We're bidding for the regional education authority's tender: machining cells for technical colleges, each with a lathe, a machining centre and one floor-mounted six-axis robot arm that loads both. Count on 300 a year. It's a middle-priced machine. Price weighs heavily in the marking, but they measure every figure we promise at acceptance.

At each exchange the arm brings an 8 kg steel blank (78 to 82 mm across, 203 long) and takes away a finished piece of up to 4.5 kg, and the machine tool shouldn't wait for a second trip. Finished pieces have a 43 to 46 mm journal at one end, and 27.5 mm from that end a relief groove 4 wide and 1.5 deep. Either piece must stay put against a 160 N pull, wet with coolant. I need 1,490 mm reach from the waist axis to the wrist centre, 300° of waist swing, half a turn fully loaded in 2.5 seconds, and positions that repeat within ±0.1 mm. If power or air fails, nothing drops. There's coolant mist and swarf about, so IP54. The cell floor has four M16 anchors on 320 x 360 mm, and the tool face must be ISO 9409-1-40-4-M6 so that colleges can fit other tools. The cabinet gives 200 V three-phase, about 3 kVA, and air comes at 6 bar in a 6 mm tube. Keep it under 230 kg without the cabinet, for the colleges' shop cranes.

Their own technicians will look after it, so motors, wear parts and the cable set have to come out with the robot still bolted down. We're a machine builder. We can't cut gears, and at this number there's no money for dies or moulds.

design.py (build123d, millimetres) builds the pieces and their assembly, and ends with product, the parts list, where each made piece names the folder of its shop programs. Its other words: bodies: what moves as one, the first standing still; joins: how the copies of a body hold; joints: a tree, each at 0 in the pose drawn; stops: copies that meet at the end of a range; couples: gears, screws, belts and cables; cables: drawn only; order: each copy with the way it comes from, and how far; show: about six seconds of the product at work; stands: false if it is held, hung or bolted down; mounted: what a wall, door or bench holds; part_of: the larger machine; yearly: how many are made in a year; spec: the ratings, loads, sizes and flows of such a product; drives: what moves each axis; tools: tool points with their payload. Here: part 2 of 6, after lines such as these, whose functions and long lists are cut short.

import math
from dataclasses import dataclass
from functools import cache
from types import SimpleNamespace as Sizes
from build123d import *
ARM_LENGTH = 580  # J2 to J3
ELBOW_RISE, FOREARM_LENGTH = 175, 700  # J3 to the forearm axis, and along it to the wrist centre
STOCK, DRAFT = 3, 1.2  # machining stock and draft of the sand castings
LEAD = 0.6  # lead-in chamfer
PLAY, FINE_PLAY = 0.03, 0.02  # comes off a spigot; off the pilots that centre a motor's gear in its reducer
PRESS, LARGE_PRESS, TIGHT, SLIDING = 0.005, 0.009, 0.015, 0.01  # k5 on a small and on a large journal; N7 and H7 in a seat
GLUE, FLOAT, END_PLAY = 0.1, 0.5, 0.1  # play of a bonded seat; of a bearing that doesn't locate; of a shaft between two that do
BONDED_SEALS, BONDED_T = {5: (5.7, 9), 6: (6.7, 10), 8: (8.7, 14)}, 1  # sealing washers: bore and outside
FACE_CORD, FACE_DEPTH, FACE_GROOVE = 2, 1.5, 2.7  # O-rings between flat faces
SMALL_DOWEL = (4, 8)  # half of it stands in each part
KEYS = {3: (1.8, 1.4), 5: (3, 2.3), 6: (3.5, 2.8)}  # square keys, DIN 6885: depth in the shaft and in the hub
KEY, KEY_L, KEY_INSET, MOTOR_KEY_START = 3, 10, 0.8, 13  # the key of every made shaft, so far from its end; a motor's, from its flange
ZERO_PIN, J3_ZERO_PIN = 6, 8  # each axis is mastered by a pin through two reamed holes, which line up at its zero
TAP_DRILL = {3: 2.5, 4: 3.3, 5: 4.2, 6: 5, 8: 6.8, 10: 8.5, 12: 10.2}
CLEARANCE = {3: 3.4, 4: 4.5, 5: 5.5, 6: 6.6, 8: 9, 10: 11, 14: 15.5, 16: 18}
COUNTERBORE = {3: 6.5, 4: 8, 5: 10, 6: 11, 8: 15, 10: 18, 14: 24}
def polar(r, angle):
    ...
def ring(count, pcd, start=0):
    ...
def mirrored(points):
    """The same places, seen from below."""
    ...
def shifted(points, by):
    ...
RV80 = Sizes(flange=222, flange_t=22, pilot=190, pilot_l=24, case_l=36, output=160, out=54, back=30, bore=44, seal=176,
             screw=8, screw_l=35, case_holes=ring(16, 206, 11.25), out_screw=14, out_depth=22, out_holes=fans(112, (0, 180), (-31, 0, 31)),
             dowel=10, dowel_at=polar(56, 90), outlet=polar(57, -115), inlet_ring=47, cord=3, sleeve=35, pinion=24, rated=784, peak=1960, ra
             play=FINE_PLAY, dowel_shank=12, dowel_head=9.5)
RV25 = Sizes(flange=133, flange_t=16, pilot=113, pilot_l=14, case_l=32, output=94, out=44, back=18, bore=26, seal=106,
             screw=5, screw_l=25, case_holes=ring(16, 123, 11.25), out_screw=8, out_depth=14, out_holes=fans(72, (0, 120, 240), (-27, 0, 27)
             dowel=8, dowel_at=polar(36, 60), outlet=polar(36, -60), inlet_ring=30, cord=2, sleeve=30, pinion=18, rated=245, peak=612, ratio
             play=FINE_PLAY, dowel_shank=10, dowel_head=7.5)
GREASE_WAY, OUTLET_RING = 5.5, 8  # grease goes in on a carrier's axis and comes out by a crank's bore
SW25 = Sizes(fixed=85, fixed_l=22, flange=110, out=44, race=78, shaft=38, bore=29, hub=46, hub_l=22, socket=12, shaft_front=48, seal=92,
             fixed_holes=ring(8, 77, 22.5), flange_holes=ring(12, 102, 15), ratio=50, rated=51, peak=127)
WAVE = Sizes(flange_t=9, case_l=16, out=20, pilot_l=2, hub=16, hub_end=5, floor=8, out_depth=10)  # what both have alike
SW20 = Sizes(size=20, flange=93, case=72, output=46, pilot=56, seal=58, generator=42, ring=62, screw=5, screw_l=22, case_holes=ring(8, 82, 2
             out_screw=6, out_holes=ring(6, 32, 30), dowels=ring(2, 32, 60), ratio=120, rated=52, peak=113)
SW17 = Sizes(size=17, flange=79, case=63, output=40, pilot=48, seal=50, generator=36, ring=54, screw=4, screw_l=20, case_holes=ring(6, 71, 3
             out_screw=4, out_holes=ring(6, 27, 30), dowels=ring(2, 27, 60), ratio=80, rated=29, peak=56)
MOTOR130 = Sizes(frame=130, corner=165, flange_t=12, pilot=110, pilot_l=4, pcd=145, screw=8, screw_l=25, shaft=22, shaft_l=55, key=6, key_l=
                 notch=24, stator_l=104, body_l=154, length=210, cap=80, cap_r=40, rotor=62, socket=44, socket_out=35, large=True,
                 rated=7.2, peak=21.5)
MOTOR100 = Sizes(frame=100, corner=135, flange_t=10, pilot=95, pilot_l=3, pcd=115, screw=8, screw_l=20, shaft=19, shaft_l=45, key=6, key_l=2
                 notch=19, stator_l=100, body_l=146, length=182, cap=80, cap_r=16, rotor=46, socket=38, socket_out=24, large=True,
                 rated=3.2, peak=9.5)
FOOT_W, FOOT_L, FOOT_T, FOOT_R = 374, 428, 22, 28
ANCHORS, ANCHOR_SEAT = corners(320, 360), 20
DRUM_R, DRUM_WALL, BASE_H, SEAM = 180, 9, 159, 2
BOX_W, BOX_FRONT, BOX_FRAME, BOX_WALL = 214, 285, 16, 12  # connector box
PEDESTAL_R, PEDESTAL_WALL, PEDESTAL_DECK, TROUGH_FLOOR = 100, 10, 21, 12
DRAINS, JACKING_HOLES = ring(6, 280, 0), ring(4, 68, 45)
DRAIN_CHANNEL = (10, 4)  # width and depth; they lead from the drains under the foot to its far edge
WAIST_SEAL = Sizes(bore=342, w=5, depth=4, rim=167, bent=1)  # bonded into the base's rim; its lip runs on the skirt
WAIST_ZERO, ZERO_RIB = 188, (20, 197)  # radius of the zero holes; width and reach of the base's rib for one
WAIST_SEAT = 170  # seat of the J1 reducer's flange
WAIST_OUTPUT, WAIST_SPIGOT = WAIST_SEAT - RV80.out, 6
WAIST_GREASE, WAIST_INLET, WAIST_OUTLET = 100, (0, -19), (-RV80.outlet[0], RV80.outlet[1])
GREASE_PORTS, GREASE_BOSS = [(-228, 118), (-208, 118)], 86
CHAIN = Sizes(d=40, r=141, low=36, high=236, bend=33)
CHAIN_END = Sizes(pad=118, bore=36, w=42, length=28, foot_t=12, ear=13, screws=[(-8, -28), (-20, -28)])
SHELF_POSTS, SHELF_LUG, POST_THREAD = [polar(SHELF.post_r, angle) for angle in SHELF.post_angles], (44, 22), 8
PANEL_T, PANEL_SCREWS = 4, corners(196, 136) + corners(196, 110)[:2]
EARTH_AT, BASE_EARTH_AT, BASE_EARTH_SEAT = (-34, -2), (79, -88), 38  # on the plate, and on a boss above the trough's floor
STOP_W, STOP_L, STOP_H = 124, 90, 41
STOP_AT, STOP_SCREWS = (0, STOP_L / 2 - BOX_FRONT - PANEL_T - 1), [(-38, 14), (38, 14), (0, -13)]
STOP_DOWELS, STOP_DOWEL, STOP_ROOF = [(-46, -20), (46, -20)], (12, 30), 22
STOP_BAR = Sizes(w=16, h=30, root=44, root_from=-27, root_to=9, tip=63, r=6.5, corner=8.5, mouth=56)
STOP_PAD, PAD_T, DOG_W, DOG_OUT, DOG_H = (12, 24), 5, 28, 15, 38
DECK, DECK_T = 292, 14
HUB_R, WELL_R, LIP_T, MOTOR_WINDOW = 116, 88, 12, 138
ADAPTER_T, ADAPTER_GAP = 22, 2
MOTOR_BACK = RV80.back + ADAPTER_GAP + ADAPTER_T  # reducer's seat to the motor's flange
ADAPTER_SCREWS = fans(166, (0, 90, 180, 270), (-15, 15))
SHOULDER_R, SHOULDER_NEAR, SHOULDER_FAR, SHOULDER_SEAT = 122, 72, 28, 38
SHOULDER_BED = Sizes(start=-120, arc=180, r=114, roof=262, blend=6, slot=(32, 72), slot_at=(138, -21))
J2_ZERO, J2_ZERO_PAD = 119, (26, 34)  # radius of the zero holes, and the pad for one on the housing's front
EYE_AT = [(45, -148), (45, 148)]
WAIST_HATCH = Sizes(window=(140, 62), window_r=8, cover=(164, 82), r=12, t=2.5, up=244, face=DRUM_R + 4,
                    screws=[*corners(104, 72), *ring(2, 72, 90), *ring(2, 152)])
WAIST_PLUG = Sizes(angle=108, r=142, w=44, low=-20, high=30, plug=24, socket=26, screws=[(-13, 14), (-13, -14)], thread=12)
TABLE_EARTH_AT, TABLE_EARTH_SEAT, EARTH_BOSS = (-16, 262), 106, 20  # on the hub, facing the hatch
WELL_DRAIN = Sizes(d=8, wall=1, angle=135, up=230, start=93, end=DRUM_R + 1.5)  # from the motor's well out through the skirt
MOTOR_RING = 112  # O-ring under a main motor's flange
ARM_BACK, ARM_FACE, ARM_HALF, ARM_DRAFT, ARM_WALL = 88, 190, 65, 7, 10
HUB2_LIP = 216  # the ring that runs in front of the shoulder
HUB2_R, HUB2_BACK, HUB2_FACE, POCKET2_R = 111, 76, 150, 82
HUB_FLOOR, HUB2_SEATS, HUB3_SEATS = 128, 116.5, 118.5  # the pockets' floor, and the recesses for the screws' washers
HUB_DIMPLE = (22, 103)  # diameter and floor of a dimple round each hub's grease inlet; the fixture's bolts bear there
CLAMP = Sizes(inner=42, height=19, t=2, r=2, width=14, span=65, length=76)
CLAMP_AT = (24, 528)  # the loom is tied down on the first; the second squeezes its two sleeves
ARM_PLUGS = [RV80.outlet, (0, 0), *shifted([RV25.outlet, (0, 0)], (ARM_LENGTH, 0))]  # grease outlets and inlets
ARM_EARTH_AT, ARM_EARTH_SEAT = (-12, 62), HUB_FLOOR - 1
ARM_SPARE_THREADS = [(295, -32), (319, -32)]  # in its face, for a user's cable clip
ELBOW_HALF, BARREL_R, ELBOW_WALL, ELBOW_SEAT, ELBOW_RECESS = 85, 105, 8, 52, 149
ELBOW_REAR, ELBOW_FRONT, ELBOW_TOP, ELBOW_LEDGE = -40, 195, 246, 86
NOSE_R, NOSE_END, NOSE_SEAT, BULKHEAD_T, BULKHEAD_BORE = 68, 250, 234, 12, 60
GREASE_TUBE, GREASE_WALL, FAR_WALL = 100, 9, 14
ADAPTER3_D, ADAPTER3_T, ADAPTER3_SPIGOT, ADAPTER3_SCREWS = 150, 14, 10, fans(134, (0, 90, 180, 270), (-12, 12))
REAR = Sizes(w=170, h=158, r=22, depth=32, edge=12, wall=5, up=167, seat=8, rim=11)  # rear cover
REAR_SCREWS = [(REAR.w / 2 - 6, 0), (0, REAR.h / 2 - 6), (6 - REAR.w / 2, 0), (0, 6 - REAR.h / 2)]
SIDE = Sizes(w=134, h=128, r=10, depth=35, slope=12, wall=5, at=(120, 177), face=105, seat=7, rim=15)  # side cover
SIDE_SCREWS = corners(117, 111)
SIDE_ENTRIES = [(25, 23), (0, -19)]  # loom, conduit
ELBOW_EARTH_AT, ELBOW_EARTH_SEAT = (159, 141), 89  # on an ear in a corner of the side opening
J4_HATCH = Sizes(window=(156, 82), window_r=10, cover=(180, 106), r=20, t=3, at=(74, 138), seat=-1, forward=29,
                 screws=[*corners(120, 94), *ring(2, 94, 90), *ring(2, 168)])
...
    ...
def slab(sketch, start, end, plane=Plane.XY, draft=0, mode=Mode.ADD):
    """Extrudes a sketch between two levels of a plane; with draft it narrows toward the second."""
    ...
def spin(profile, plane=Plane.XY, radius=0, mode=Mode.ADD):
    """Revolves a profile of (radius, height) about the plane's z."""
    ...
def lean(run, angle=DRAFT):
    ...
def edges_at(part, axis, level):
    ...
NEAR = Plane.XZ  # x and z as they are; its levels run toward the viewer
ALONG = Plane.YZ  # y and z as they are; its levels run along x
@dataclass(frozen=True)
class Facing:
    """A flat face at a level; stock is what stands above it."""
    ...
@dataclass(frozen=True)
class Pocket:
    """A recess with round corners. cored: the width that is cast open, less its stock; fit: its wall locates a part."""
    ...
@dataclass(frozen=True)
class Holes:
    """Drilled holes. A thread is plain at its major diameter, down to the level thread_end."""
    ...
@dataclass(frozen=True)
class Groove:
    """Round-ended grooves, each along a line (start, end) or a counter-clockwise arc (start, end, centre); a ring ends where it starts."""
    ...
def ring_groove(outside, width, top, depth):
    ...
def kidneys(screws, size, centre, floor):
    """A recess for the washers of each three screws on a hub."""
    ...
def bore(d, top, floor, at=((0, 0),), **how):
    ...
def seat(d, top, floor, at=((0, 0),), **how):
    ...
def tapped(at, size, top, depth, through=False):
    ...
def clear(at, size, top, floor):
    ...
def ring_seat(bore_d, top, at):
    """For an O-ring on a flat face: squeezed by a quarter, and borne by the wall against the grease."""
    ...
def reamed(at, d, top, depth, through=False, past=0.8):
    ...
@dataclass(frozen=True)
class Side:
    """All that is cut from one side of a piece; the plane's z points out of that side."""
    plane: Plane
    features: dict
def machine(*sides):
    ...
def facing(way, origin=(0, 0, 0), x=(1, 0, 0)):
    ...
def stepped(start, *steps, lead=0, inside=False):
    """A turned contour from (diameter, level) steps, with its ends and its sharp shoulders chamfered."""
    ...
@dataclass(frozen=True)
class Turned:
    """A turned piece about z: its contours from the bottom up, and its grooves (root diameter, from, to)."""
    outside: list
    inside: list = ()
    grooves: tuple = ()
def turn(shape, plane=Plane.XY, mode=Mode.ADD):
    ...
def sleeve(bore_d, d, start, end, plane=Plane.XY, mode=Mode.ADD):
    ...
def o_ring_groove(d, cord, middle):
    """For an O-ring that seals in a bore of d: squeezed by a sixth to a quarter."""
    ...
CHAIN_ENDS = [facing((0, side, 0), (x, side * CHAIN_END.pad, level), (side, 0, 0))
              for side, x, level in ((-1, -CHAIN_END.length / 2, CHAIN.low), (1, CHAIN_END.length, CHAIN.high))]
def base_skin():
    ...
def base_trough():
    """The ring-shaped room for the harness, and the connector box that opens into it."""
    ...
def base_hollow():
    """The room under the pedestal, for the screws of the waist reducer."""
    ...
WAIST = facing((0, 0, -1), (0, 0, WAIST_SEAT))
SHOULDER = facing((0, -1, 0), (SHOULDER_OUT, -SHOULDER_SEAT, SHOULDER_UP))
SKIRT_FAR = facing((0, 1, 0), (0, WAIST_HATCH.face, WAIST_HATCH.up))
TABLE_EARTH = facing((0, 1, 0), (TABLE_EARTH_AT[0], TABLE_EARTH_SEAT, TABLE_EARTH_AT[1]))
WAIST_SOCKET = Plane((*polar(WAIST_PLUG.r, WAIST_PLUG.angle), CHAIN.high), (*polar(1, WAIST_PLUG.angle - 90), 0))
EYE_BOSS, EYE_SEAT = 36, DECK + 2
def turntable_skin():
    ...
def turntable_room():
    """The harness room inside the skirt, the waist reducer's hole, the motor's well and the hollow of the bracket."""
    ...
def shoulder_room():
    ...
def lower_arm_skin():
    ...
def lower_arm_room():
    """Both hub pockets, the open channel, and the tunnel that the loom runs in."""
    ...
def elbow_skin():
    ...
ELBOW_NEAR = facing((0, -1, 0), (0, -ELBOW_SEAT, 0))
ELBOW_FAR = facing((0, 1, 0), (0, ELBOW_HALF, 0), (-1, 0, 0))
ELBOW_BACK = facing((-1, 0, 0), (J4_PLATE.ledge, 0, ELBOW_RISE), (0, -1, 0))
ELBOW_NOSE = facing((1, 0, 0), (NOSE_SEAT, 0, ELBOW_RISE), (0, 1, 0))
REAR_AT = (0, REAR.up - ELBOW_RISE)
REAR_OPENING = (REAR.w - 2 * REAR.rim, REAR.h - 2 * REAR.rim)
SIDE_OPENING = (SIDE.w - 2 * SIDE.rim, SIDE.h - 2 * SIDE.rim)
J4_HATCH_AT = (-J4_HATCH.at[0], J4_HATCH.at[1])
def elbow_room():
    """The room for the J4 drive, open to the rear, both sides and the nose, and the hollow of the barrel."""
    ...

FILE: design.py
@cache
def barrel_room():
    """The cored hole for the J3 reducer and its input shaft."""
    with BuildPart() as room:
        turn(Turned(stepped(-ELBOW_HALF - ELBOW_SEAT - 15, (GREASE_TUBE - 2 * STOCK, -RV25.back - 8), (RV25.output + 8, STOCK - RV25.pilot_l - 1),
                            (RV25.pilot - 2 * STOCK, STOCK), (ELBOW_RECESS - 2 * STOCK, ELBOW_HALF - ELBOW_SEAT + 10))), ELBOW_NEAR)
    return room.part


def oval(half, front=FORE_FRONT):
    """The forearm's side outline, so many millimetres to each side of its axis."""
    return rounded(2 * half + front - FORE_REAR, 2 * half, half, ((front + FORE_REAR) / 2, 0))


@cache
def forearm_skin():
    start, side = COLLAR.start, FORE_HALF + STOCK + lean(FORE_R)
    cone = start + COLLAR.ring
    with BuildSketch() as plan:
        add(rounded(-4 * FORE_REAR, 2 * side, 0))
        add(rounded(-4 * FORK_ROOT, 2 * FORK_HALF, 14, (-FORK_ROOT, 0)), mode=Mode.SUBTRACT)
    with BuildPart() as forearm:
        slab(oval(FORE_R), -side - 1, side + 1, NEAR)
        with BuildPart(mode=Mode.INTERSECT):
            for way in (1, -1):
                slab(plan.sketch, 0, way * (FORE_R + 1), draft=DRAFT)
        spin([(0, start - STOCK - 2), (NOSE_R, start - STOCK), (NOSE_R, cone), (COLLAR.tip, cone + COLLAR.cone),
              (NECK_D / 2 + 4, cone + COLLAR.cone + 1), (NECK_D / 2, cone + COLLAR.cone + 5), (NECK_D / 2, FORE_REAR), (0, FORE_REAR)], ALONG)
        with BuildSketch() as ribs:
            for w, h in ((2 * RIB_R, RIB_T), (RIB_T, 2 * RIB_R)):
                add(outline([(w / 2, 0), (w / 2 - lean(h / 2, 2), h / 2), (lean(h / 2, 2) - w / 2, h / 2), (-w / 2, 0),
                             (lean(h / 2, 2) - w / 2, -h / 2), (w / 2 - lean(h / 2, 2), -h / 2)], 3))
            Circle(NECK_D / 2)
            fillet(ribs.vertices().filter_by(lambda v: abs(math.hypot(v.X, v.Y) - NECK_D / 2) < 0.01), 4)
        slab(ribs.sketch, cone, FORE_REAR, ALONG)
    return forearm.part


@cache
def forearm_room():
    """The motors' room, the belt room on each side and the bore of the neck."""
    web, (first, last, half) = BELT_FLOOR - FORE_WALL, MOTOR_HATCH
    with BuildSketch() as inside:
        add(oval(FORE_R - FORE_WALL))
        add(rounded(400, 200, 0, (MOTOR_ROOM + 200, 0)), mode=Mode.SUBTRACT)
        fillet(inside.vertices().group_by(Axis.X)[-1], 6)
    neck = COLLAR.start + SW25.out - SW25.fixed_l + 4 + 6 + COLLAR.web
    with BuildPart() as room:
        slab(inside.sketch, -web, web, NEAR)
        fillet(edges_at(room, Axis.Y, web) + edges_at(room, Axis.Y, -web), 4)
        slab(rounded(last - first, 2 * half, 6, ((first + last) / 2, 0)), -BELT_FLOOR - 5, BELT_FLOOR + 5, NEAR)
        for side in (1, -1):
            slab(oval(BELT_ROOM - 1.5, 0), side * (BELT_FLOOR + STOCK), side * (FORE_HALF + 15), NEAR)
        spin([(0, neck), (NECK_BORE / 2 + 12, neck), (NECK_BORE / 2 + 12, neck + 6), (NECK_BORE / 2, neck + 22), (NECK_BORE / 2, FORE_REAR - 20),
              (0, FORE_REAR - 20)], ALONG)
    return room.part


@cache
def collar_room():
    with BuildPart() as room:
        sleeve(0, SW25.flange - 2 * STOCK, COLLAR.start - 15, COLLAR.start + SW25.out - SW25.fixed_l + 4 - STOCK, ALONG)
    return room.part


@cache
def oval_cover_skin():
    slope = math.degrees(math.atan((OVAL.foot - OVAL.crown) / (OVAL.height - OVAL.flange)))
    with BuildPart() as cover:
        slab(oval(FORE_R), -STOCK, OVAL.flange, draft=DRAFT)
        slab(oval(OVAL.foot), OVAL.flange, OVAL.height, draft=slope)
        fillet(edges_at(cover, Axis.Z, OVAL.height), 5)
        fillet(edges_at(cover, Axis.Z, OVAL.flange).filter_by(lambda e: abs((e @ 0).Y) < OVAL.foot + 1), 3)
    return cover.part


def cover_room(plan, depth, draft):
    with BuildPart() as room:
        slab(plan, -STOCK, depth, draft=draft)
        fillet(edges_at(room, Axis.Z, depth), 3)
    return room.part


@cache
def oval_cover_room():
    return cover_room(oval(OVAL.foot - OVAL.wall + 1), OVAL.height - OVAL.wall, 20)


@cache
def rear_cover_skin():
    with BuildPart() as cover:
        slab(rounded(REAR.w, REAR.h, REAR.r), -STOCK, REAR.depth, draft=2)
        fillet(edges_at(cover, Axis.Z, REAR.depth), REAR.edge)
    return cover.part


@cache
def rear_cover_room():
    """It leaves a boss round each screw's notch."""
    boss = 11
    with BuildSketch() as plan:
        add(rounded(REAR.w - 14, REAR.h - 14, REAR.r - 6))
        for at in REAR_SCREWS:
            add(disc(2 * boss, at), mode=Mode.SUBTRACT)
        fillet(plan.vertices().filter_by(lambda v: any(abs(math.dist((v.X, v.Y), at) - boss) < 0.01 for at in REAR_SCREWS)), 12)
    return cover_room(plan.sketch, REAR.depth - REAR.wall, 3)


@cache
def side_cover_skin():
    with BuildPart() as cover:
        slab(rounded(SIDE.w, SIDE.h, SIDE.r), -STOCK, SIDE.seat + 2, draft=2)
        slab(rounded(SIDE.w - 2, SIDE.h - 2, SIDE.r + 12), SIDE.seat + 2, SIDE.depth, draft=SIDE.slope)
        fillet(edges_at(cover, Axis.Z, SIDE.depth), 6)
    return cover.part


@cache
def side_cover_room():
    return cover_room(rounded(SIDE.w - 12, SIDE.h - 12, SIDE.r + 22), SIDE.depth - SIDE.wall, SIDE.slope - 2)


# ================================================================ machined castings

UP, DOWN = Plane.XY, facing((0, 0, -1))
BASE_UNDER = Side(DOWN, {
    "foot": Facing(0, (FOOT_W + 10, BOX_FRONT + FOOT_L / 2 + 20), (0, (BOX_FRONT - FOOT_L / 2) / 2)),
    "anchor holes": clear(ANCHORS, 16, 0, -FOOT_T),
    "seats of the carrier screws": bore(COUNTERBORE[14], PEDESTAL_DECK + STOCK - WAIST_OUTPUT, PEDESTAL_DECK - WAIST_OUTPUT, RV80.out_holes),
    **{f"drain channel {k}": Pocket((DRAIN_CHANNEL[0], FOOT_L / 2 + 15 - y), DRAIN_CHANNEL[0] / 2, 0, -DRAIN_CHANNEL[1],
                                    [(side * x, -(FOOT_L / 2 + 5 + y) / 2) for side in (1, -1)]) for k, (x, y) in enumerate((DRAINS[0], DRAINS[-1]), 1)},
})
BASE_TOP = Side(UP, {
    "rim and box": Facing(BASE_H, (2 * DRUM_R + 10, BOX_FRONT + ZERO_RIB[1] + 16), (0, (ZERO_RIB[1] - BOX_FRONT) / 2)),
    "groove of the waist seal": ring_groove(WAIST_SEAL.bore + 2 * WAIST_SEAL.w, WAIST_SEAL.w, BASE_H, WAIST_SEAL.depth),
    "zero hole": reamed([(0, WAIST_ZERO)], ZERO_PIN, BASE_H, 12),
    "pedestal": bore(RV80.pilot + 6, WAIST_OUTPUT + WAIST_SPIGOT + STOCK, WAIST_OUTPUT + WAIST_SPIGOT, cored=RV80.output - 2 * STOCK),
    "seat of the carrier": seat(RV80.output, WAIST_OUTPUT + WAIST_SPIGOT, WAIST_OUTPUT),
    "carrier screws": clear(RV80.out_holes, 14, WAIST_OUTPUT, WAIST_OUTPUT - PEDESTAL_DECK),
    "carrier dowel": reamed([RV80.dowel_at], RV80.dowel, WAIST_OUTPUT, RV80.dowel_shank),
    "O-ring of the grease inlet": ring_seat(RV80.inlet_ring, WAIST_OUTPUT, [(0, 0)]),
    "O-ring of the grease outlet": ring_seat(OUTLET_RING, WAIST_OUTPUT, [WAIST_OUTLET]),
    "grease ways": Holes([WAIST_INLET, WAIST_OUTLET], GREASE_WAY, WAIST_OUTPUT - FACE_DEPTH, WAIST_GREASE + 1),
    "jacking threads": tapped(JACKING_HOLES, 8, WAIST_OUTPUT, PEDESTAL_DECK + STOCK, True),
    "stop block screws": tapped(shifted(STOP_SCREWS, STOP_AT), 10, BASE_H, STOP_ROOF, True),
    "stop block dowels": reamed(shifted(STOP_DOWELS, STOP_AT), STOP_DOWEL[0], BASE_H, STOP_DOWEL[1] / 2),
    "seat of the earth lug": bore(25, BASE_EARTH_SEAT + 2, BASE_EARTH_SEAT, [BASE_EARTH_AT]),
    "earth screw": tapped([BASE_EARTH_AT], 5, BASE_EARTH_SEAT, 11),
    "posts of the shelf": tapped(SHELF_POSTS, 4, BASE_H, BOX_WALL, True),
    "anchor seats": bore(34, FOOT_T, ANCHOR_SEAT, ANCHORS),
})
BASE_DRAINS = Side(UP, {"drain holes": Holes(DRAINS, 8, TROUGH_FLOOR, 0, True)})
PANEL = facing((0, -1, 0), (0, -BOX_FRONT, BASE_H / 2))
BASE_FRONT = Side(PANEL, {"connector face": Facing(0, (BOX_W + 14, BASE_H + 6), stock=2 * STOCK)})
BASE_PANEL_SCREWS = Side(PANEL, {"plate screws": tapped(PANEL_SCREWS, 5, 0, 10)})
BASE_GREASE = Side(NEAR, {name: Holes([(x, WAIST_GREASE)], TAP_DRILL[8], PEDESTAL_R, -y - 3.5, thread=8, thread_end=PEDESTAL_R - 15, pointed=True)
                          for name, (x, y) in (("grease inlet", WAIST_INLET), ("grease outlet", WAIST_OUTLET))})
BASE_CHAIN, TURNTABLE_CHAIN = (Side(end, {"chain screws": tapped(CHAIN_END.screws, 5, 0, 10)}) for end in CHAIN_ENDS)
BASE_PORTS = Side(ALONG, {"grease ports": tapped(GREASE_PORTS, 8, BOX_W / 2 + 1, BOX_W / 2 + 1 - GREASE_BOSS, True)})


def make_base():
    with BuildPart() as base:
        add(base_skin())
        add([base_trough(), base_hollow()], mode=Mode.SUBTRACT)
        machine(BASE_UNDER, BASE_TOP, BASE_FRONT, BASE_PANEL_SCREWS, BASE_GREASE, BASE_PORTS, BASE_DRAINS, BASE_CHAIN)
    return base.part


RV80_SEAT = {
    "pilot of reducer and adapter": seat(RV80.pilot, 0, -MOTOR_BACK, cored=MOTOR_WINDOW),
    "reducer screws": tapped(RV80.case_holes, RV80.screw, 0, 16),
    "adapter screws": tapped(ADAPTER_SCREWS, 8, -MOTOR_BACK, LIP_T, True),
}
TURNTABLE_UNDER = Side(WAIST, {
    "skirt": bore(2 * DRUM_R + 6, WAIST_SEAT - BASE_H - SEAM + STOCK, WAIST_SEAT - BASE_H - SEAM, cored=2 * (DRUM_R - DRUM_WALL)),
    "flange seat": bore(2 * HUB_R + 4, STOCK, 0, cored=RV80.pilot - 2 * STOCK),
    **RV80_SEAT,
    "zero hole": reamed([(WAIST_ZERO, 0)], ZERO_PIN, WAIST_SEAT - BASE_H - SEAM - 3, DOG_H, True),
})
TURNTABLE_SHOULDER = Side(SHOULDER, {
    "room for the flange": bore(RV80.flange + 4, SHOULDER_NEAR - SHOULDER_SEAT, 0, cored=RV80.pilot - 2 * STOCK),
    **RV80_SEAT,
    "zero hole": reamed([(J2_ZERO, 0)], ZERO_PIN, SHOULDER_NEAR - SHOULDER_SEAT, 12),
})
TURNTABLE_HATCH = Side(SKIRT_FAR, {
    "face of the hatch": Facing(0, (WAIST_HATCH.cover[0] + 6, WAIST_HATCH.cover[1] + 6)),
    "hatch screws": tapped(WAIST_HATCH.screws, 4, 0, 10),
    "seat of the earth lug": bore(EARTH_BOSS + 2, TABLE_EARTH_SEAT + 2 - WAIST_HATCH.face, TABLE_EARTH_SEAT - WAIST_HATCH.face,
                                  [(TABLE_EARTH_AT[0], WAIST_HATCH.up - TABLE_EARTH_AT[1])]),
})
TURNTABLE_EARTH = Side(TABLE_EARTH, {"earth screw": tapped([(0, 0)], 5, 0, 11)})
TURNTABLE_SOCKET = Side(WAIST_SOCKET, {"socket screws": clear(WAIST_PLUG.screws, 5, DECK - CHAIN.high, DECK - DECK_T - CHAIN.high)})
DRAIN_WAY = facing((*polar(1, WELL_DRAIN.angle), 0), (0, 0, WELL_DRAIN.up), (0, 0, 1))
TURNTABLE_DRAIN = Side(DRAIN_WAY, {"way of the drain tube": Holes([(0, 0)], WELL_DRAIN.d + GLUE, DRUM_R, WELL_DRAIN.start - 3, True)})
TURNTABLE_EYES = Side(UP, {"eye bolts": tapped(EYE_AT, 12, EYE_SEAT, EYE_SEAT - SHOULDER_BED.roof, True)})

def make_turntable():
    with BuildPart() as table:
        add(turntable_skin())
        add([turntable_room(), shoulder_room()], mode=Mode.SUBTRACT)
        machine(TURNTABLE_UNDER, TURNTABLE_SHOULDER, TURNTABLE_HATCH, TURNTABLE_EYES, TURNTABLE_CHAIN, TURNTABLE_EARTH, TURNTABLE_SOCKET,
                TURNTABLE_DRAIN)
    return table.part


J2_OUTPUT, J3_OUTPUT, FAR_HUB = SHOULDER_SEAT + RV80.out, ELBOW_SEAT + RV25.out, (ARM_LENGTH, 0)
CLAMP_SCREWS = [(x, side * CLAMP.span / 2) for x in CLAMP_AT for side in (1, -1)]
ARM_INLETS = Side(DOWN, {"grease inlets": Holes(ARM_PLUGS[1::2], GREASE_WAY, -HUB_DIMPLE[1], -HUB_FLOOR, True)})
ARM_UNDER = Side(DOWN, {
    "seat of the J2 carrier": seat(RV80.output, -HUB2_BACK, -J2_OUTPUT),
    "seat of the J3 carrier": seat(RV25.output, -ARM_BACK, -J3_OUTPUT, [FAR_HUB]),
    "grease outlets": Holes(mirrored(ARM_PLUGS[::2]), GREASE_WAY, -J2_OUTPUT, -HUB_FLOOR, True),
    **{f"O-ring of the {name}": ring_seat(d, -level, mirrored([at]))
       for (name, d, level), at in zip((("J2 outlet", OUTLET_RING, J2_OUTPUT), ("J2 inlet", RV80.inlet_ring, J2_OUTPUT),
                                        ("J3 outlet", OUTLET_RING, J3_OUTPUT), ("J3 inlet", RV25.inlet_ring, J3_OUTPUT)), ARM_PLUGS)},
    "J2 dowel": reamed(mirrored([RV80.dowel_at]), RV80.dowel, -J2_OUTPUT, RV80.dowel_shank),
    "J3 dowel": reamed(mirrored(shifted([RV25.dowel_at], FAR_HUB)), RV25.dowel, -J3_OUTPUT, RV25.dowel_shank),
    "J2 zero hole": reamed([(0, J2_ZERO)], ZERO_PIN, -ARM_BACK, 16, True),
    "J3 zero hole": reamed([(ARM_LENGTH - J3_ZERO, 0)], J3_ZERO_PIN, -ARM_BACK, ARM_WALL, True),
})
ARM_OVER = Side(UP, {
    "recesses for the J2 screws": kidneys(RV80.out_holes, RV80.out_screw, (0, 0), HUB2_SEATS),
    "recesses for the J3 screws": kidneys(RV25.out_holes, RV25.out_screw, FAR_HUB, HUB3_SEATS),
    "seat of the earth lug": Pocket((16, 28), 8, HUB_FLOOR, ARM_EARTH_SEAT, shifted([(0, -5)], ARM_EARTH_AT)),
})
ARM_HOLES = Side(DOWN, {
    "J2 screws": clear(RV80.out_holes, 14, -J2_OUTPUT, -HUB2_SEATS),
    "J3 screws": clear(shifted(RV25.out_holes, FAR_HUB), RV25.out_screw, -J3_OUTPUT, -HUB3_SEATS),
})
ARM_THREADS = Side(UP, {"grease plugs": tapped(ARM_PLUGS, 8, HUB_FLOOR, 12), "clamp screws": tapped(CLAMP_SCREWS, 5, HUB_FLOOR, 10),
                        "earth screw": tapped([ARM_EARTH_AT], 5, ARM_EARTH_SEAT, 11),
                        "spare threads": tapped(ARM_SPARE_THREADS, 4, ARM_FACE, ARM_WALL)})


def make_lower_arm():
    with BuildPart() as arm:
        add(lower_arm_skin())
        add(lower_arm_room(), mode=Mode.SUBTRACT)
        machine(ARM_INLETS, ARM_UNDER, ARM_OVER, ARM_HOLES, ARM_THREADS)
        sleeve(HUB2_LIP, 2 * HUB2_R + 2, HUB2_BACK - 1, ARM_BACK, mode=Mode.SUBTRACT)
    return arm.part


SIDE_FACE, REAR_FACE, NOSE_FACE = SIDE.face - ELBOW_SEAT, J4_PLATE.ledge - ELBOW_REAR, NOSE_END - NOSE_SEAT
ELBOW_REDUCER = Side(ELBOW_NEAR, {
    "face of the side cover": Pocket((SIDE.w + 6, SIDE.h + 6), 11, SIDE_FACE + STOCK, SIDE_FACE, [SIDE.at], cored=SIDE_OPENING[1] - 12),
    "room for the flange": bore(ELBOW_RECESS, ELBOW_HALF - ELBOW_SEAT, 0, cored=RV25.output - 2 * STOCK),
    "pilot of the reducer": seat(RV25.pilot, 0, -RV25.pilot_l - 1, cored=RV25.output),
    "reducer screws": tapped(RV25.case_holes, RV25.screw, 0, 12),
    "side cover screws": tapped(shifted(SIDE_SCREWS, SIDE.at), 5, SIDE_FACE, 11),
    "zero hole": reamed([(0, -J3_ZERO)], J3_ZERO_PIN, ZERO_LUG[1] - ELBOW_SEAT, ZERO_LUG[1], True),
    "seat of the earth lug": bore(EARTH_BOSS + 2, ELBOW_EARTH_SEAT + 2 - ELBOW_SEAT, ELBOW_EARTH_SEAT - ELBOW_SEAT, [ELBOW_EARTH_AT]),
    "earth screw": tapped([ELBOW_EARTH_AT], 5, ELBOW_EARTH_SEAT - ELBOW_SEAT, ELBOW_EARTH_SEAT - ELBOW_HALF + ELBOW_WALL, True),
})
GLANDS_AT = [(-x, z) for x, z in GLAND.at]
FAR_EYE_AT = (-ELBOW_EYE_AT[0], ELBOW_EYE_AT[1])
J4_BELT_AT = J4_PLATE.t + PULLEY.nose + PULLEY.width / 2
ACCESS_AT = (J4_BELT_AT - J4_PLATE.ledge, ELBOW_RISE)  # a key reaches the J4 pulley's set screw by this hole, which is then plugged
ELBOW_MOTOR = Side(ELBOW_FAR, {
    "face of the adapter": bore(ADAPTER3_D + 10, STOCK + 1, 0, cored=GREASE_TUBE - 2 * STOCK),
    "pilot of the adapter": seat(GREASE_TUBE, 0, -ADAPTER3_SPIGOT - 1, cored=GREASE_TUBE - 2 * STOCK),
    "adapter screws": tapped(ADAPTER3_SCREWS, 6, 0, FAR_WALL, True),
    "cable glands": Holes(GLANDS_AT, GLAND.drill, 0, -ELBOW_WALL, True, GLAND.thread, -ELBOW_WALL, fine=GLAND.pitch),
    "guard screws": tapped([(-x, ELBOW_RISE + z) for x, z in GUARD.screws], 4, 0, ELBOW_WALL, True),
    "access hole": tapped([ACCESS_AT], 6, 0, REAR.rim, True),
    "seat of the hatch": Pocket((J4_HATCH.cover[0] + 2, J4_HATCH.cover[1] + 2), J4_HATCH.r + 1, J4_HATCH.seat + STOCK, J4_HATCH.seat, [J4_HATCH_AT],
                                cored=J4_HATCH.window[1] - 8),
    "hatch screws": tapped(shifted(J4_HATCH.screws, J4_HATCH_AT), 4, J4_HATCH.seat, FAR_WALL, True),
    "seat of the eye bolt": bore(EYE_BOSS - 4, 0, ELBOW_EYE_SEAT, [FAR_EYE_AT]),
    "eye bolt": tapped([FAR_EYE_AT], 12, ELBOW_EYE_SEAT, ELBOW_EYE_THREAD, True),
})
ELBOW_FOREARM = Side(ELBOW_NOSE, {
    "nose": Facing(NOSE_FACE, (2 * NOSE_R + 4, 2 * NOSE_R + 4), stock=STOCK + 2),
    "pilot of the J4 reducer": seat(SW25.fixed, NOSE_FACE, 0, cored=BULKHEAD_BORE),
    "reducer screws": clear(SW25.fixed_holes, 4, 0, -BULKHEAD_T - STOCK),
    "zero hole": reamed([(J4_ZERO, 0)], ZERO_PIN, NOSE_FACE, 12),
})
BULKHEAD_BACK = 90  # the face that these screws' heads bear on
ELBOW_BELT = Side(ELBOW_BACK, {
    "face of the rear cover": Pocket((REAR.w + 24, REAR.h + 12), 10, REAR_FACE + STOCK + 2, REAR_FACE, [(0, REAR_AT[1] + 4.5)],
                                     cored=REAR_OPENING[1] - 20),
    "ledge of the J4 plate": Pocket((REAR_OPENING[0] - 1, REAR_OPENING[1] - 1), 8.5, STOCK, 0, [REAR_AT], cored=REAR_OPENING[1] - 40),
    "rear cover screws": tapped(shifted(REAR_SCREWS, REAR_AT), 5, REAR_FACE, 10),
    "plate screws": tapped(J4_PLATE.screws, 5, 0, J4_PLATE.ledge_t, True),
    "plate dowels": reamed(J4_PLATE.dowels, J4_PLATE.dowel, 0, 8),
})
BOX_FEET = shifted(TOP.feet, (TOP.at, 0))
ELBOW_ROOF = Side(UP.offset(TOP.spot), {
    "seats of the box's feet": bore(TOP.foot + 2, ELBOW_TOP + 1 - TOP.spot, 0, BOX_FEET),
    "box screws": tapped(BOX_FEET, 5, 0, TOP.spot - ELBOW_TOP + 10, True),
})


def make_elbow_housing():
    with BuildPart() as elbow:
        add(elbow_skin())
        add([elbow_room(), barrel_room()], mode=Mode.SUBTRACT)
        machine(ELBOW_REDUCER, ELBOW_MOTOR, ELBOW_FOREARM, ELBOW_BELT, ELBOW_ROOF)
        sleeve(0, BULKHEAD_BACK, -BULKHEAD_T - STOCK - 1, -BULKHEAD_T, ELBOW_NOSE, Mode.SUBTRACT)
    return elbow.part


FORE_NEAR, FORE_FAR = facing((0, -1, 0)), facing((0, 1, 0))
FORE_BACK = facing((-1, 0, 0), (COLLAR.start, 0, 0), (0, -1, 0))
J4_RECESS = NOSE_SEAT + SW25.out - FOREARM_LENGTH - COLLAR.start
TUBE_SEAT = J4_RECESS + 6
J5_ZERO_AT = polar(WRIST_ZERO, 45)


def forearm_side(motor_x):
    return {
        "face of the cover": Facing(FORE_HALF, (FORE_L + 6, 2 * FORE_R + 6), FORE_MIDDLE, STOCK + 1.1),
        "belt room": Pocket((2 * BELT_ROOM - FORE_REAR, 2 * BELT_ROOM), BELT_ROOM, FORE_HALF, BELT_FLOOR, [(FORE_REAR / 2, 0)], cored=1),
        "cover screws": tapped(OVAL_SCREWS, 4, FORE_HALF, 9),
        "motor plate screws": tapped(shifted(MOTOR_PLATE.screws, (motor_x, 0)), 4, BELT_FLOOR, FORE_WALL, True),
    }


FOREARM_J5 = Side(FORE_NEAR, {
    **forearm_side(J5_MOTOR_X),
    "room for the flange": bore(SW20.flange + 1, FORE_HALF, J5_SEAT),
    "way for the J5 reducer": bore(SW20.case - 0.5, J5_SEAT, FORK_HALF - 1, lead=LEAD + 0.25),
    "reducer screws": tapped(SW20.case_holes, SW20.screw, J5_SEAT, J5_SEAT - FORK_HALF, True),
})
FOREARM_J6 = Side(FORE_FAR, {
    **forearm_side(J6_MOTOR_X),
    "room for the support bearing": bore(B6812[1] + 6, FORE_HALF, BELT_FLOOR, cored=B6812[1]),
    "seat of the support bearing": seat(B6812[1] + SLIDING, BELT_FLOOR, SUPPORT_SEAT - FLOAT),
    "way for the trunnion": bore(B6812[1] - 4, SUPPORT_SEAT - FLOAT, FORK_HALF - 1),
    "pilot of the J5 reducer, in line": bore(SW20.case, -FORK_HALF, -J5_SEAT - 0.5, fit=True, cored=SW20.case - 0.5),
    "zero hole": reamed([J5_ZERO_AT], ZERO_PIN, FORE_HALF, FORE_HALF - FORK_HALF, True),
})
FOREARM_J4 = Side(FORE_BACK, {
    "collar": Facing(0, (2 * NOSE_R + 4, 2 * NOSE_R + 4), stock=STOCK + 2),
    "seat of the J4 reducer": seat(SW25.flange, 0, -J4_RECESS, cored=1),
    "room for its shaft": bore(SW25.shaft + 6, -J4_RECESS, -TUBE_SEAT),
    "seat of the cable tube": seat(CABLE_TUBE.ends, -TUBE_SEAT, -TUBE_SEAT - CABLE_TUBE.seat),
    "way for the cables": Holes([(0, 0)], CABLE_TUBE.d - 2 * CABLE_TUBE.wall, -TUBE_SEAT - CABLE_TUBE.seat, -TUBE_SEAT - COLLAR.web, True),
    "zero hole": reamed([(-J4_ZERO, 0)], ZERO_PIN, 0, COLLAR.ring + 14, True),
    "reducer screws": tapped(SW25.flange_holes, 4, -J4_RECESS, 10),
})
FOREARM_UNDER = Side(DOWN, {"conduit bracket screws": tapped(mirrored(CONDUIT_BRACKET.screws), 5, FORE_R, 8)})


def make_forearm():
    with BuildPart() as forearm:
        add(forearm_skin())
        add([forearm_room(), collar_room()], mode=Mode.SUBTRACT)
        machine(FOREARM_J5, FOREARM_J6, FOREARM_J4, FOREARM_UNDER)
    return forearm.part


OVAL_UNDER = Side(DOWN, {"joint face": Facing(0, (FORE_L + 8, 2 * FORE_R + 8), FORE_MIDDLE),
                         "screw holes": clear(OVAL_SCREWS, 4, 0, -OVAL.flange)})
OVAL_OVER = Side(UP, {"screw seats": bore(9, OVAL.height - 8, OVAL.seat, OVAL_SCREWS)})


def make_oval_cover():
    with BuildPart() as cover:
        add(oval_cover_skin())
        add(oval_cover_room(), mode=Mode.SUBTRACT)
        machine(OVAL_UNDER, OVAL_OVER)
    return cover.part


NOTCH = 13
REAR_UNDER = Side(DOWN, {"joint face": Facing(0, (REAR.w + 8, REAR.h + 8)), "screw holes": clear(REAR_SCREWS, 5, 0, -REAR.seat)})
REAR_OVER = Side(UP, {
    "side notches": Pocket((2 * NOTCH, NOTCH), NOTCH / 2, REAR.depth, REAR.seat, [(x + math.copysign(NOTCH / 2, x), y) for x, y in REAR_SCREWS[::2]]),
    "top and bottom notches": Pocket((NOTCH, 2 * NOTCH), NOTCH / 2, REAR.depth, REAR.seat,
                                     [(x, y + math.copysign(NOTCH / 2, y)) for x, y in REAR_SCREWS[1::2]]),
})


def make_rear_cover():
    with BuildPart() as cover:
        add(rear_cover_skin())
        add(rear_cover_room(), mode=Mode.SUBTRACT)
        machine(REAR_UNDER, REAR_OVER)
    return cover.part


SIDE_UNDER = Side(DOWN, {"joint face": Facing(0, (SIDE.w + 8, SIDE.h + 8)), "screw holes": clear(SIDE_SCREWS, 5, 0, -SIDE.seat)})
SIDE_OVER = Side(UP, {
    "corner notches": Pocket((2 * NOTCH, 2 * NOTCH), NOTCH / 2, SIDE.depth, SIDE.seat,
                             [(x + math.copysign(NOTCH / 2, x), y + math.copysign(NOTCH / 2, y)) for x, y in SIDE_SCREWS]),
    "loom entry": bore(LOOM_FITTING.hole, SIDE.depth, SIDE.depth - SIDE.wall - 1, SIDE_ENTRIES[:1]),
    "conduit entry": bore(FITTING.hole, SIDE.depth, SIDE.depth - SIDE.wall - 1, SIDE_ENTRIES[1:]),
})


def make_side_cover():
    with BuildPart() as cover:
        add(side_cover_skin())
        add(side_cover_room(), mode=Mode.SUBTRACT)
        machine(SIDE_UNDER, SIDE_OVER)
    return cover.part


# ================================================================ milled pieces


STOP_UNDER = Side(DOWN, {
    "mouth": Pocket((STOP_BAR.mouth, STOP_L / 2 + 10 - STOP_BAR.root_to), STOP_BAR.corner, 0, -STOP_BAR.h,
                    [(0, -(STOP_L / 2 + 10 + STOP_BAR.root_to) / 2)]),
    "seat of the bar": Pocket((STOP_BAR.root, STOP_BAR.root_to + 12 - STOP_BAR.root_from), STOP_BAR.corner, 0, -STOP_BAR.h,
                              [(0, -(STOP_BAR.root_to + 12 + STOP_BAR.root_from) / 2)]),
    "screw holes": clear(mirrored(STOP_SCREWS[:2]), 10, 0, -STOP_H),
    "dowel holes": reamed(mirrored(STOP_DOWELS), STOP_DOWEL[0] + 0.05, 0, STOP_DOWEL[1] / 2 + 1),
})
STOP_OVER = Side(UP, {"screw heads": bore(COUNTERBORE[10], STOP_H, STOP_BAR.h, STOP_SCREWS[:2]),
                      "way for the bar's screw": Holes(STOP_SCREWS[2:], COUNTERBORE[10], STOP_H, STOP_BAR.h, True)})


def make_stop_block():
    with BuildPart() as block:
        slab(rounded(STOP_W, STOP_L, 2), 0, STOP_H)
        machine(STOP_UNDER, STOP_OVER)
    return block.part


@cache
def stop_bar_outline():
    b = STOP_BAR
    with BuildSketch() as plan:
        add(rounded(b.root - 0.1, b.root_to - b.root_from, 0, (0, (b.root_to + b.root_from) / 2)))
        fillet(plan.vertices().group_by(Axis.Y)[0], b.corner + 0.5)
        add(rounded(b.w, b.tip, 1, (0, b.tip / 2)))
        fillet(plan.vertices().filter_by(lambda v: abs(abs(v.X) - b.w / 2) < 0.01 and abs(v.Y - b.root_to) < 0.01), b.r)
    return plan.sketch


STOP_BAR_OVER = Side(UP, {"screw hole": clear(STOP_SCREWS[2:], 10, STOP_BAR.h, 0)})


def make_stop_bar():
    with BuildPart() as bar:
        slab(stop_bar_outline(), 0, STOP_BAR.h - 0.1)
        machine(STOP_BAR_OVER)
    return bar.part


def j4_plate_outline(at=REAR_AT):
    return rounded(J4_PLATE.w, J4_PLATE.h, J4_PLATE.r + 2, at)


J4_EARS = shifted(J4_MOTOR_PLATE.ears, J4_MOTOR_AT)
WRIST_BLOCK_SCREWS = shifted(WRIST_BLOCK.screws, J4_PLATE.window_at)
J4_PLATE_FRONT = Side(DOWN, {  # the bearing's seat goes right through, so that the plate slides on and off over it
    "bearing seat": seat(B6806[1] + SLIDING, 0, -J4_PLATE.t - 0.5),
    "way for the motor's pulley": bore(J4_PLATE.way, 0, -J4_PLATE.t - 0.5, mirrored([J4_MOTOR_AT])),
    "cable window": Pocket(J4_PLATE.window, J4_PLATE.window[0] / 2, 0, -J4_PLATE.t - 0.5, mirrored([J4_PLATE.window_at])),
    "tension slots": Groove([mirrored(shifted([polar(way, J4_MOTOR_ANGLE) for way in J4_MOTOR_PLATE.slide], at)) for at in J4_EARS], CLEARANCE[5],
                            0, -J4_PLATE.t - 0.5),
    "screw holes": clear(mirrored(J4_PLATE.screws), 5, 0, -J4_PLATE.t),
    "plug block screws": tapped(mirrored(WRIST_BLOCK_SCREWS), 4, 0, J4_PLATE.t, True),
    "dowel holes": reamed(mirrored(J4_PLATE.dowels), J4_PLATE.dowel + 0.05, 0, J4_PLATE.t, True),
})


def make_j4_plate():
    with BuildPart() as plate:
        slab(j4_plate_outline(), 0, J4_PLATE.t)
        machine(J4_PLATE_FRONT)
    return plate.part


@cache
def wrist_outline():
    with BuildSketch() as side:
        Circle(WRIST_R)
        add(rounded(WRIST_FRONT, 2 * WRIST_R, 0, (WRIST_FRONT / 2, 0)))
    return side.sketch


J5_OUTPUT = J5_SEAT - WAVE.out
WRIST_J6_SIDE = Side(FORE_FAR, {
    "seat of the trunnion": seat(GEAR_ROOM, WRIST_HALF, WRIST_HALF - TRUNNION.spigot - 1),
    "room for the gears": bore(GEAR_ROOM - 0.5, WRIST_HALF - TRUNNION.spigot - 1, WRIST_WALL - J5_OUTPUT),
    "trunnion screws": tapped(TRUNNION.screws, 4, WRIST_HALF, 10),
    "J5 zero hole": reamed([J5_ZERO_AT], ZERO_PIN, WRIST_HALF, 10),
})
WRIST_J5_SIDE = Side(FORE_NEAR, {
    "room for the reducer": bore(SW20.case + 1.5, WRIST_HALF, J5_OUTPUT + 3),
    "seat of the J5 output": seat(SW20.output, J5_OUTPUT + 3, J5_OUTPUT),
    "output screws": clear(SW20.out_holes, SW20.out_screw, J5_OUTPUT, J5_OUTPUT - WRIST_WALL),
    "output dowel": reamed(mirrored(SW20.dowels[:1]), SMALL_DOWEL[0], J5_OUTPUT, SMALL_DOWEL[1] / 2, past=WRIST_WALL / 2),  # only the drill goes through
})
WRIST_NOSE = Side(facing((1, 0, 0), x=(0, 1, 0)), {
    "O-ring of the bearing cap": ring_seat(NOSE_RING, WRIST_FRONT, [(0, 0)]),
    "seat of the bearing cap": seat(WRIST_BORE, WRIST_FRONT - FACE_DEPTH, WRIST_FRONT - 11),
    "way for the gear": bore(WRIST_BORE - 1.5, WRIST_FRONT - 11, 0),
    "reducer screws": tapped(SW17.case_holes, SW17.screw, WRIST_FRONT, 7.5),
    "J6 zero hole": reamed([polar(WRIST_ZERO, 45)], ZERO_PIN, WRIST_FRONT, 10),
})
WRIST_GREASE = [Side(plane, {"grease plug": Holes([(WRIST_PLUGS, 0)], TAP_DRILL[8], WRIST_R, WRIST_BORE / 2 - 4, thread=8, thread_end=WRIST_R - 12)})
                for plane in (UP, DOWN)]


def make_wrist_body():
    with BuildPart() as wrist:
        slab(wrist_outline(), -WRIST_HALF, WRIST_HALF, NEAR)
        machine(WRIST_J6_SIDE, WRIST_J5_SIDE, WRIST_NOSE, *WRIST_GREASE)
    return wrist.part


@cache
def bracket_outline():
    b = BRACKET
    with BuildSketch() as side:
        add(outline([(-b.top, b.back), (b.bottom, b.back), (b.bottom, b.reach), (b.bottom - b.t, b.reach), (b.bottom - b.t, b.back + b.t),
                     (-b.top, b.back + b.t)]))
        fillet(side.vertices().filter_by(lambda v: abs(v.X - b.bottom + b.t) < 0.01 and v.Y < b.reach - 1), b.r)
    return side.sketch


BRACKET_FACE, BRACKET_HEADS = BRACKET.back + BRACKET.t, 4.5
GRIPPER50_SCREWS, GRIPPER63_SCREWS = ring(3, GRIPPER50.pcd, GRIPPER50_TURN), ring(3, GRIPPER63.pcd, 0)
BRACKET_FOOT_PLANE = facing((1, 0, 0), (BRACKET.bottom, 0, GRIPPER63_OUT), (0, 0, -1))
BRACKET_BACK = Side(DOWN, {
    "seat on the tool flange": seat(TOOL_FLANGE.pilot, -BRACKET.back, 0),
    "flange screws": clear(TOOL_FLANGE.holes, 6, 0, -BRACKET_FACE),
    "flange dowel": reamed([TOOL_FLANGE.dowel_at], TOOL_FLANGE.dowel + 0.05, 0, 7),
    "zero hole": reamed([polar(WRIST_ZERO, -135)], ZERO_PIN, -BRACKET.back, BRACKET.t, True),
})
BRACKET_FRONT = Side(UP, {
    "screw heads": bore(COUNTERBORE[6], BRACKET_FACE, BRACKET_HEADS, TOOL_FLANGE.holes),
    "front gripper screws": tapped(GRIPPER50_SCREWS, GRIPPER50.screw, BRACKET_FACE, BRACKET.t, True),
    "front gripper dowels": reamed([polar(math.hypot(x, y), math.degrees(math.atan2(y, x)) + GRIPPER50_TURN) for x, y in GRIPPER_DOWELS],
                                   SMALL_DOWEL[0], BRACKET_FACE, SMALL_DOWEL[1] / 2),
})
BRACKET_SOLE = Side(BRACKET_FOOT_PLANE, {"lower gripper screws": tapped(GRIPPER63_SCREWS, GRIPPER63.screw, 0, 9.5),
                                         "lower gripper dowels": reamed(GRIPPER_DOWELS, SMALL_DOWEL[0], 0, SMALL_DOWEL[1] / 2)})
BRACKET_CLIP = facing((0, 1, 0), (BRACKET_CLIP_AT[0], BRACKET.w / 2, BRACKET_CLIP_AT[1]), (0, 0, 1))
BRACKET_EDGE = Side(BRACKET_CLIP, {"clip screw": tapped([(0, CLIP.screw)], 4, 0, 8)})


def make_gripper_bracket():
    with BuildPart() as bracket:
        slab(bracket_outline(), -BRACKET.w / 2, BRACKET.w / 2, NEAR)
        machine(BRACKET_BACK, BRACKET_FRONT, BRACKET_SOLE, BRACKET_EDGE)
    return bracket.part


def finger_outline(kind):
    """A foot and a post; the corner between them is relieved, so that a blank sits down on the foot."""
    f, back = FINGER, FINGER.back - kind.lip
    with BuildSketch() as side:
        add(outline([(back, 0), (JAW.length, 0), (JAW.length, f.foot), (f.face, f.foot), (f.face, kind.height), (back, kind.height)]))
        chamfer(side.vertices().group_by(Axis.Y)[-1], 1)
        add(disc(2 * f.r, (f.face + f.r - f.relief, f.foot + f.r - f.relief)), mode=Mode.SUBTRACT)
        for k in range(kind.teeth):
            add(disc(2 * f.r, (f.face + f.r - f.tooth_depth, kind.height - 3.5 - k * f.tooth)), mode=Mode.SUBTRACT)
    return side.sketch


FINGER_UNDER = Side(DOWN, {"screw holes": clear(JAW.screws, 4, 0, -FINGER.foot),
                           "seats of the sleeves": bore(JAW_SLEEVE[0], 0, -JAW_SLEEVE[1] / 2 - 0.1, JAW.screws, fit=True)})
FINGER_OVER = Side(UP, {"screw heads": bore(COUNTERBORE[4] - 0.5, FINGER.foot, FINGER.heads, JAW.screws)})

LIP_ROOT = LOWER_FINGER.height - LIP_H
FINGER_LIP = Side(facing((-1, 0, 0), x=(0, 0, 1)), {
    "gripping face": Pocket((LIP_ROOT + 6, JAW.w + 12), 4.5, LOWER_FINGER.lip - FINGER.back, -FINGER.back, [(LIP_ROOT / 2 - 3, 0)])})


def finger(kind, *sides):
    with BuildPart() as part:
        slab(finger_outline(kind), -JAW.w / 2, JAW.w / 2, NEAR)
        machine(FINGER_UNDER, FINGER_OVER, *sides)
    return part.part


def make_finger():
    return finger(FRONT_FINGER)


def make_lower_finger():
    return finger(LOWER_FINGER, FINGER_LIP)


# ================================================================ turned pieces, all

SEAL_T, INPUT_GRIP, SEAL_PRESS = 7, 0.4, 0.2
MAIN_SEAL, ELBOW_SEAL = (RV80.sleeve, 52, SEAL_T), (RV25.sleeve, 47, SEAL_T)
ADAPTER_HEADS = 13
MAIN_ADAPTER = Turned(stepped(0, (RV80.pilot - FINE_PLAY, ADAPTER_T), lead=LEAD),
                      stepped(0, (MOTOR_RING + 2 * FACE_CORD, FACE_DEPTH), (MOTOR130.pilot, MOTOR130.pilot_l + 0.5), (42, ADAPTER_T - SEAL_T - 1),
                              (MAIN_SEAL[1], ADAPTER_T), lead=0.4, inside=True),
                      (o_ring_groove(RV80.pilot, RV80.cord, 6),))
MAIN_ADAPTER_MOTOR = Side(DOWN, {"motor screws": tapped(ring(4, MOTOR130.pcd, 45), 8, 0, 15.5)})
MAIN_ADAPTER_INNER = Side(UP, {"screw heads": bore(COUNTERBORE[8], ADAPTER_T, ADAPTER_HEADS - BONDED_T, ADAPTER_SCREWS)})
MAIN_ADAPTER_HOLES = Side(UP, {"screw holes": clear(ADAPTER_SCREWS, 8, ADAPTER_T, 0)})


def make_main_adapter():
    with BuildPart() as adapter:
        turn(MAIN_ADAPTER)
        machine(MAIN_ADAPTER_MOTOR, MAIN_ADAPTER_INNER, MAIN_ADAPTER_HOLES)
    return adapter.part


ADAPTER3_L = ADAPTER3_T + ADAPTER3_SPIGOT
ELBOW_ADAPTER = Turned(stepped(0, (ADAPTER3_D, ADAPTER3_T), (GREASE_TUBE - FINE_PLAY, ADAPTER3_L), lead=LEAD),
                       stepped(0, (MOTOR100.pilot, MOTOR100.pilot_l + 0.5), (38, ADAPTER3_L - SEAL_T - 1), (ELBOW_SEAL[1], ADAPTER3_L), lead=LEAD,
                               inside=True),
                       (o_ring_groove(GREASE_TUBE, RV25.cord, ADAPTER3_T + 5.5),))
ELBOW_ADAPTER_MOTOR = Side(DOWN, {"motor screws": tapped(ring(4, MOTOR100.pcd, 45), 8, 0, ADAPTER3_T, True),
                                  "screw holes": clear(ADAPTER3_SCREWS, 6, 0, -ADAPTER3_T)})


def make_elbow_adapter():
    with BuildPart() as adapter:
        turn(ELBOW_ADAPTER)
        machine(ELBOW_ADAPTER_MOTOR)
    return adapter.part


KEY_SIDE = facing((1, 0, 0), x=(0, 0, 1))


def keyseats(**seats):
    """On a shaft's +x side; each is given by the shaft's diameter and the level at which the key starts."""
    return Side(KEY_SIDE, {f"keyseat for the {name}": Groove([((start + KEY / 2, 0), (start + KEY_L - KEY / 2, 0))], KEY, d / 2, d / 2 - KEYS[KEY][0])
                           for name, (d, start) in seats.items()})


J4_SHAFT_SHAPE = Turned([(J4_SHAFT.seat / 2 - 0.4, J4_SHAFT.rear), (J4_SHAFT.seat / 2, J4_SHAFT.rear + 0.4), (J4_SHAFT.seat / 2, J4_BEARING),
                         *stepped(J4_BEARING, (J4_SHAFT.journal + LARGE_PRESS, J4_SHAFT.shoulder), (J4_SHAFT.collar, J4_SHAFT.neck[2]),
                                  (J4_SHAFT.d, J4_SHAFT.front), lead=0.4)[1:]],
                        stepped(J4_SHAFT.rear, (J4_SHAFT.bore, J4_SHAFT.front), inside=True), (J4_SHAFT.neck,))
J4_SHAFT_KEYS = keyseats(pulley=(J4_SHAFT.seat, J4_SHAFT.rear + KEY_INSET), reducer=(J4_SHAFT.d, J4_SHAFT.front - KEY_INSET - KEY_L))


def make_j4_shaft():
    with BuildPart() as shaft:
        turn(J4_SHAFT_SHAPE)
        machine(J4_SHAFT_KEYS)
    return shaft.part


TUBE_END, TUBE_BORE = FOREARM_LENGTH + COLLAR.start + TUBE_SEAT + CABLE_TUBE.seat, CABLE_TUBE.d - 2 * CABLE_TUBE.wall
TUBE_SHAPE = Turned(stepped(CABLE_TUBE.rear, (CABLE_TUBE.ends - FINE_PLAY, CABLE_TUBE.rear + CABLE_TUBE.rear_l),
                            (CABLE_TUBE.d, TUBE_END - CABLE_TUBE.seat - 1), (CABLE_TUBE.ends - PLAY, TUBE_END), lead=0.3),
                    stepped(CABLE_TUBE.rear, (TUBE_BORE, TUBE_END), inside=True))


def make_cable_tube():
    with BuildPart() as tube:
        turn(TUBE_SHAPE)
    return tube.part


def make_drain_tube():
    with BuildPart() as tube:
        sleeve(WELL_DRAIN.d - 2 * WELL_DRAIN.wall, WELL_DRAIN.d, WELL_DRAIN.start, WELL_DRAIN.end)
    return tube.part


CAP_FACE, CAP_BACK = -WAVE.flange_t, -WAVE.flange_t - CAP.flange_t


def cap_sizes(unit):
    """The cap that shuts a strain-wave unit's input side, and holds its shaft's rear bearing and seal."""
    shape = Turned(stepped(-CAP.end, (WRIST_BORE - PLAY, CAP_BACK), (unit.flange, CAP_FACE), lead=0.4),
                   stepped(-CAP.end, (WRIST_SEAL[1], WRIST_SEAL[2] - CAP.end), (CAP.lip, -CAP.bearing - B6901[2]),
                           (B6901[1] + SLIDING, -CAP.bearing), (unit.pilot, CAP_FACE), lead=0.3, inside=True))
    return Sizes(shape=shape, holes=Side(UP, {"screw holes": clear(unit.case_holes, unit.screw, CAP_FACE, CAP_BACK),
                                              "O-ring groove": ring_groove(unit.ring + 2 * FACE_CORD, FACE_GROOVE, CAP_FACE, FACE_DEPTH)}))


LARGE_CAP, BEARING_CAP = cap_sizes(SW20), cap_sizes(SW17)


def bearing_cap(sizes):
    with BuildPart() as cap:
        turn(sizes.shape)
        machine(sizes.holes)
    return cap.part


def make_large_bearing_cap():
    return bearing_cap(LARGE_CAP)


def make_bearing_cap():
    return bearing_cap(BEARING_CAP)


# The wave generator stands between the shaft's two bearings. A screw in the shaft's end clamps it, a spacer and the front bearing
# against the collar, and a key drives it.
SHAFT_END, SHAFT_CLAMP = -CAP.end - PULLEY_L, WAVE.floor + B688[2]
SHAFT_TIP = SHAFT_CLAMP - 0.3
INPUT_SHAFT = Turned(stepped(SHAFT_END, (SHAFT.d, -CAP.end), (SHAFT.journal + PRESS, -CAP.bearing), (SHAFT.collar, CAP_FACE),
                             (SHAFT.d - SLIDING, SHAFT_TIP), lead=0.3))
INPUT_KEYS = keyseats(wheel=(SHAFT.d, SHAFT_END + KEY_INSET), generator=(SHAFT.d, CAP_FACE + KEY_INSET))
INPUT_THREAD = Side(UP, {"end screw": tapped([(0, 0)], SHAFT.screw, SHAFT_TIP, 9)})


def make_input_shaft():
    with BuildPart() as shaft:
        turn(INPUT_SHAFT)
        machine(INPUT_KEYS, INPUT_THREAD)
    return shaft.part


TRUNNION_START = WRIST_HALF - TRUNNION.spigot
CROSS_START, CROSS_END = J6_SEAT + SHAFT_END, PULLEY_FOOT + PULLEY_L
CROSS_SHOULDERS = (TRUNNION_START + B608[2], PULLEY_FOOT - B608[2])
CROSS_SHAFT = Turned(stepped(CROSS_START, (SHAFT.d + PRESS, CROSS_SHOULDERS[0]), (SHAFT.journal, CROSS_SHOULDERS[1]), (SHAFT.d + PRESS, CROSS_END),
                             lead=0.3))
CROSS_KEYS = keyseats(gear=(SHAFT.d, CROSS_START + KEY_INSET), pulley=(SHAFT.d, CROSS_END - KEY_INSET - KEY_L))


def make_cross_shaft():
    with BuildPart() as shaft:
        turn(CROSS_SHAFT)
        machine(CROSS_KEYS)
    return shaft.part


GEAR_SPACER = Turned(stepped(0, (SHAFT.nose, SPACER_L)), stepped(0, (SHAFT.d + 0.1, SPACER_L), inside=True))


def make_gear_spacer():
    with BuildPart() as spacer:
        turn(GEAR_SPACER)
    return spacer.part


TRUNNION_RING, TRUNNION_SEAL = WRIST_HALF - TRUNNION.spigot / 2, CROSS_SHOULDERS[1] - WRIST_SEAL[2] - 1
TRUNNION_SHAPE = Turned(
    stepped(TRUNNION_START, (GEAR_ROOM - PLAY, WRIST_HALF), (B6812[0] + LARGE_PRESS, SUPPORT_SEAT + B6812[2]),
            (TRUNNION.collar, TRUNNION.collar_end), (TRUNNION.boss, PULLEY_FOOT), lead=LEAD),
    stepped(TRUNNION_START, (B608[1] + SLIDING, CROSS_SHOULDERS[0]), (CAP.lip, TRUNNION_SEAL), (WRIST_SEAL[1], CROSS_SHOULDERS[1] - END_PLAY),
            (B608[1] + SLIDING, PULLEY_FOOT), lead=0.3, inside=True),
    (o_ring_groove(GEAR_ROOM, FACE_CORD, TRUNNION_RING),))
TRUNNION_HOLES = Side(UP, {"screw holes": clear(TRUNNION.screws, 4, TRUNNION.collar_end, WRIST_HALF)})


def make_trunnion():
    with BuildPart() as trunnion:
        turn(TRUNNION_SHAPE)
        machine(TRUNNION_HOLES)
    return trunnion.part


F = TOOL_FLANGE
FLANGE_SHAPE = Turned(stepped(-F.t - F.socket, (F.d, -F.pilot_l), (F.pilot - PLAY, 0), lead=LEAD),
                      stepped(-F.t - F.socket, (SW17.output, -F.t), (10, -F.recess_l), (F.recess, 0), lead=LEAD, inside=True))
FLANGE_HOLES = Side(UP, {
    "heads of the output screws": bore(COUNTERBORE[SW17.out_screw] - 0.5, 0, F.grip - F.t, SW17.out_holes),
    "output screws": clear(SW17.out_holes, SW17.out_screw, F.grip - F.t, -F.t),
    "tool screws": tapped(F.holes, 6, 0, 10),
    "tool dowel": reamed([F.dowel_at], F.dowel, 0, 7),
})
FLANGE_BACK = Side(DOWN, {"output dowel": reamed(mirrored(SW17.dowels[:1]), SMALL_DOWEL[0], F.t, SMALL_DOWEL[1] / 2)})


def make_tool_flange():
    with BuildPart() as flange:
        turn(FLANGE_SHAPE)
        machine(FLANGE_HOLES, FLANGE_BACK)
    return flange.part


BOX_FOOT = Turned(stepped(0, (TOP.foot, TOP.floor - TOP.spot), lead=0.4), stepped(0, (CLEARANCE[5], TOP.floor - TOP.spot), inside=True))


def make_box_foot():
    with BuildPart() as foot:
        turn(BOX_FOOT)
    return foot.part
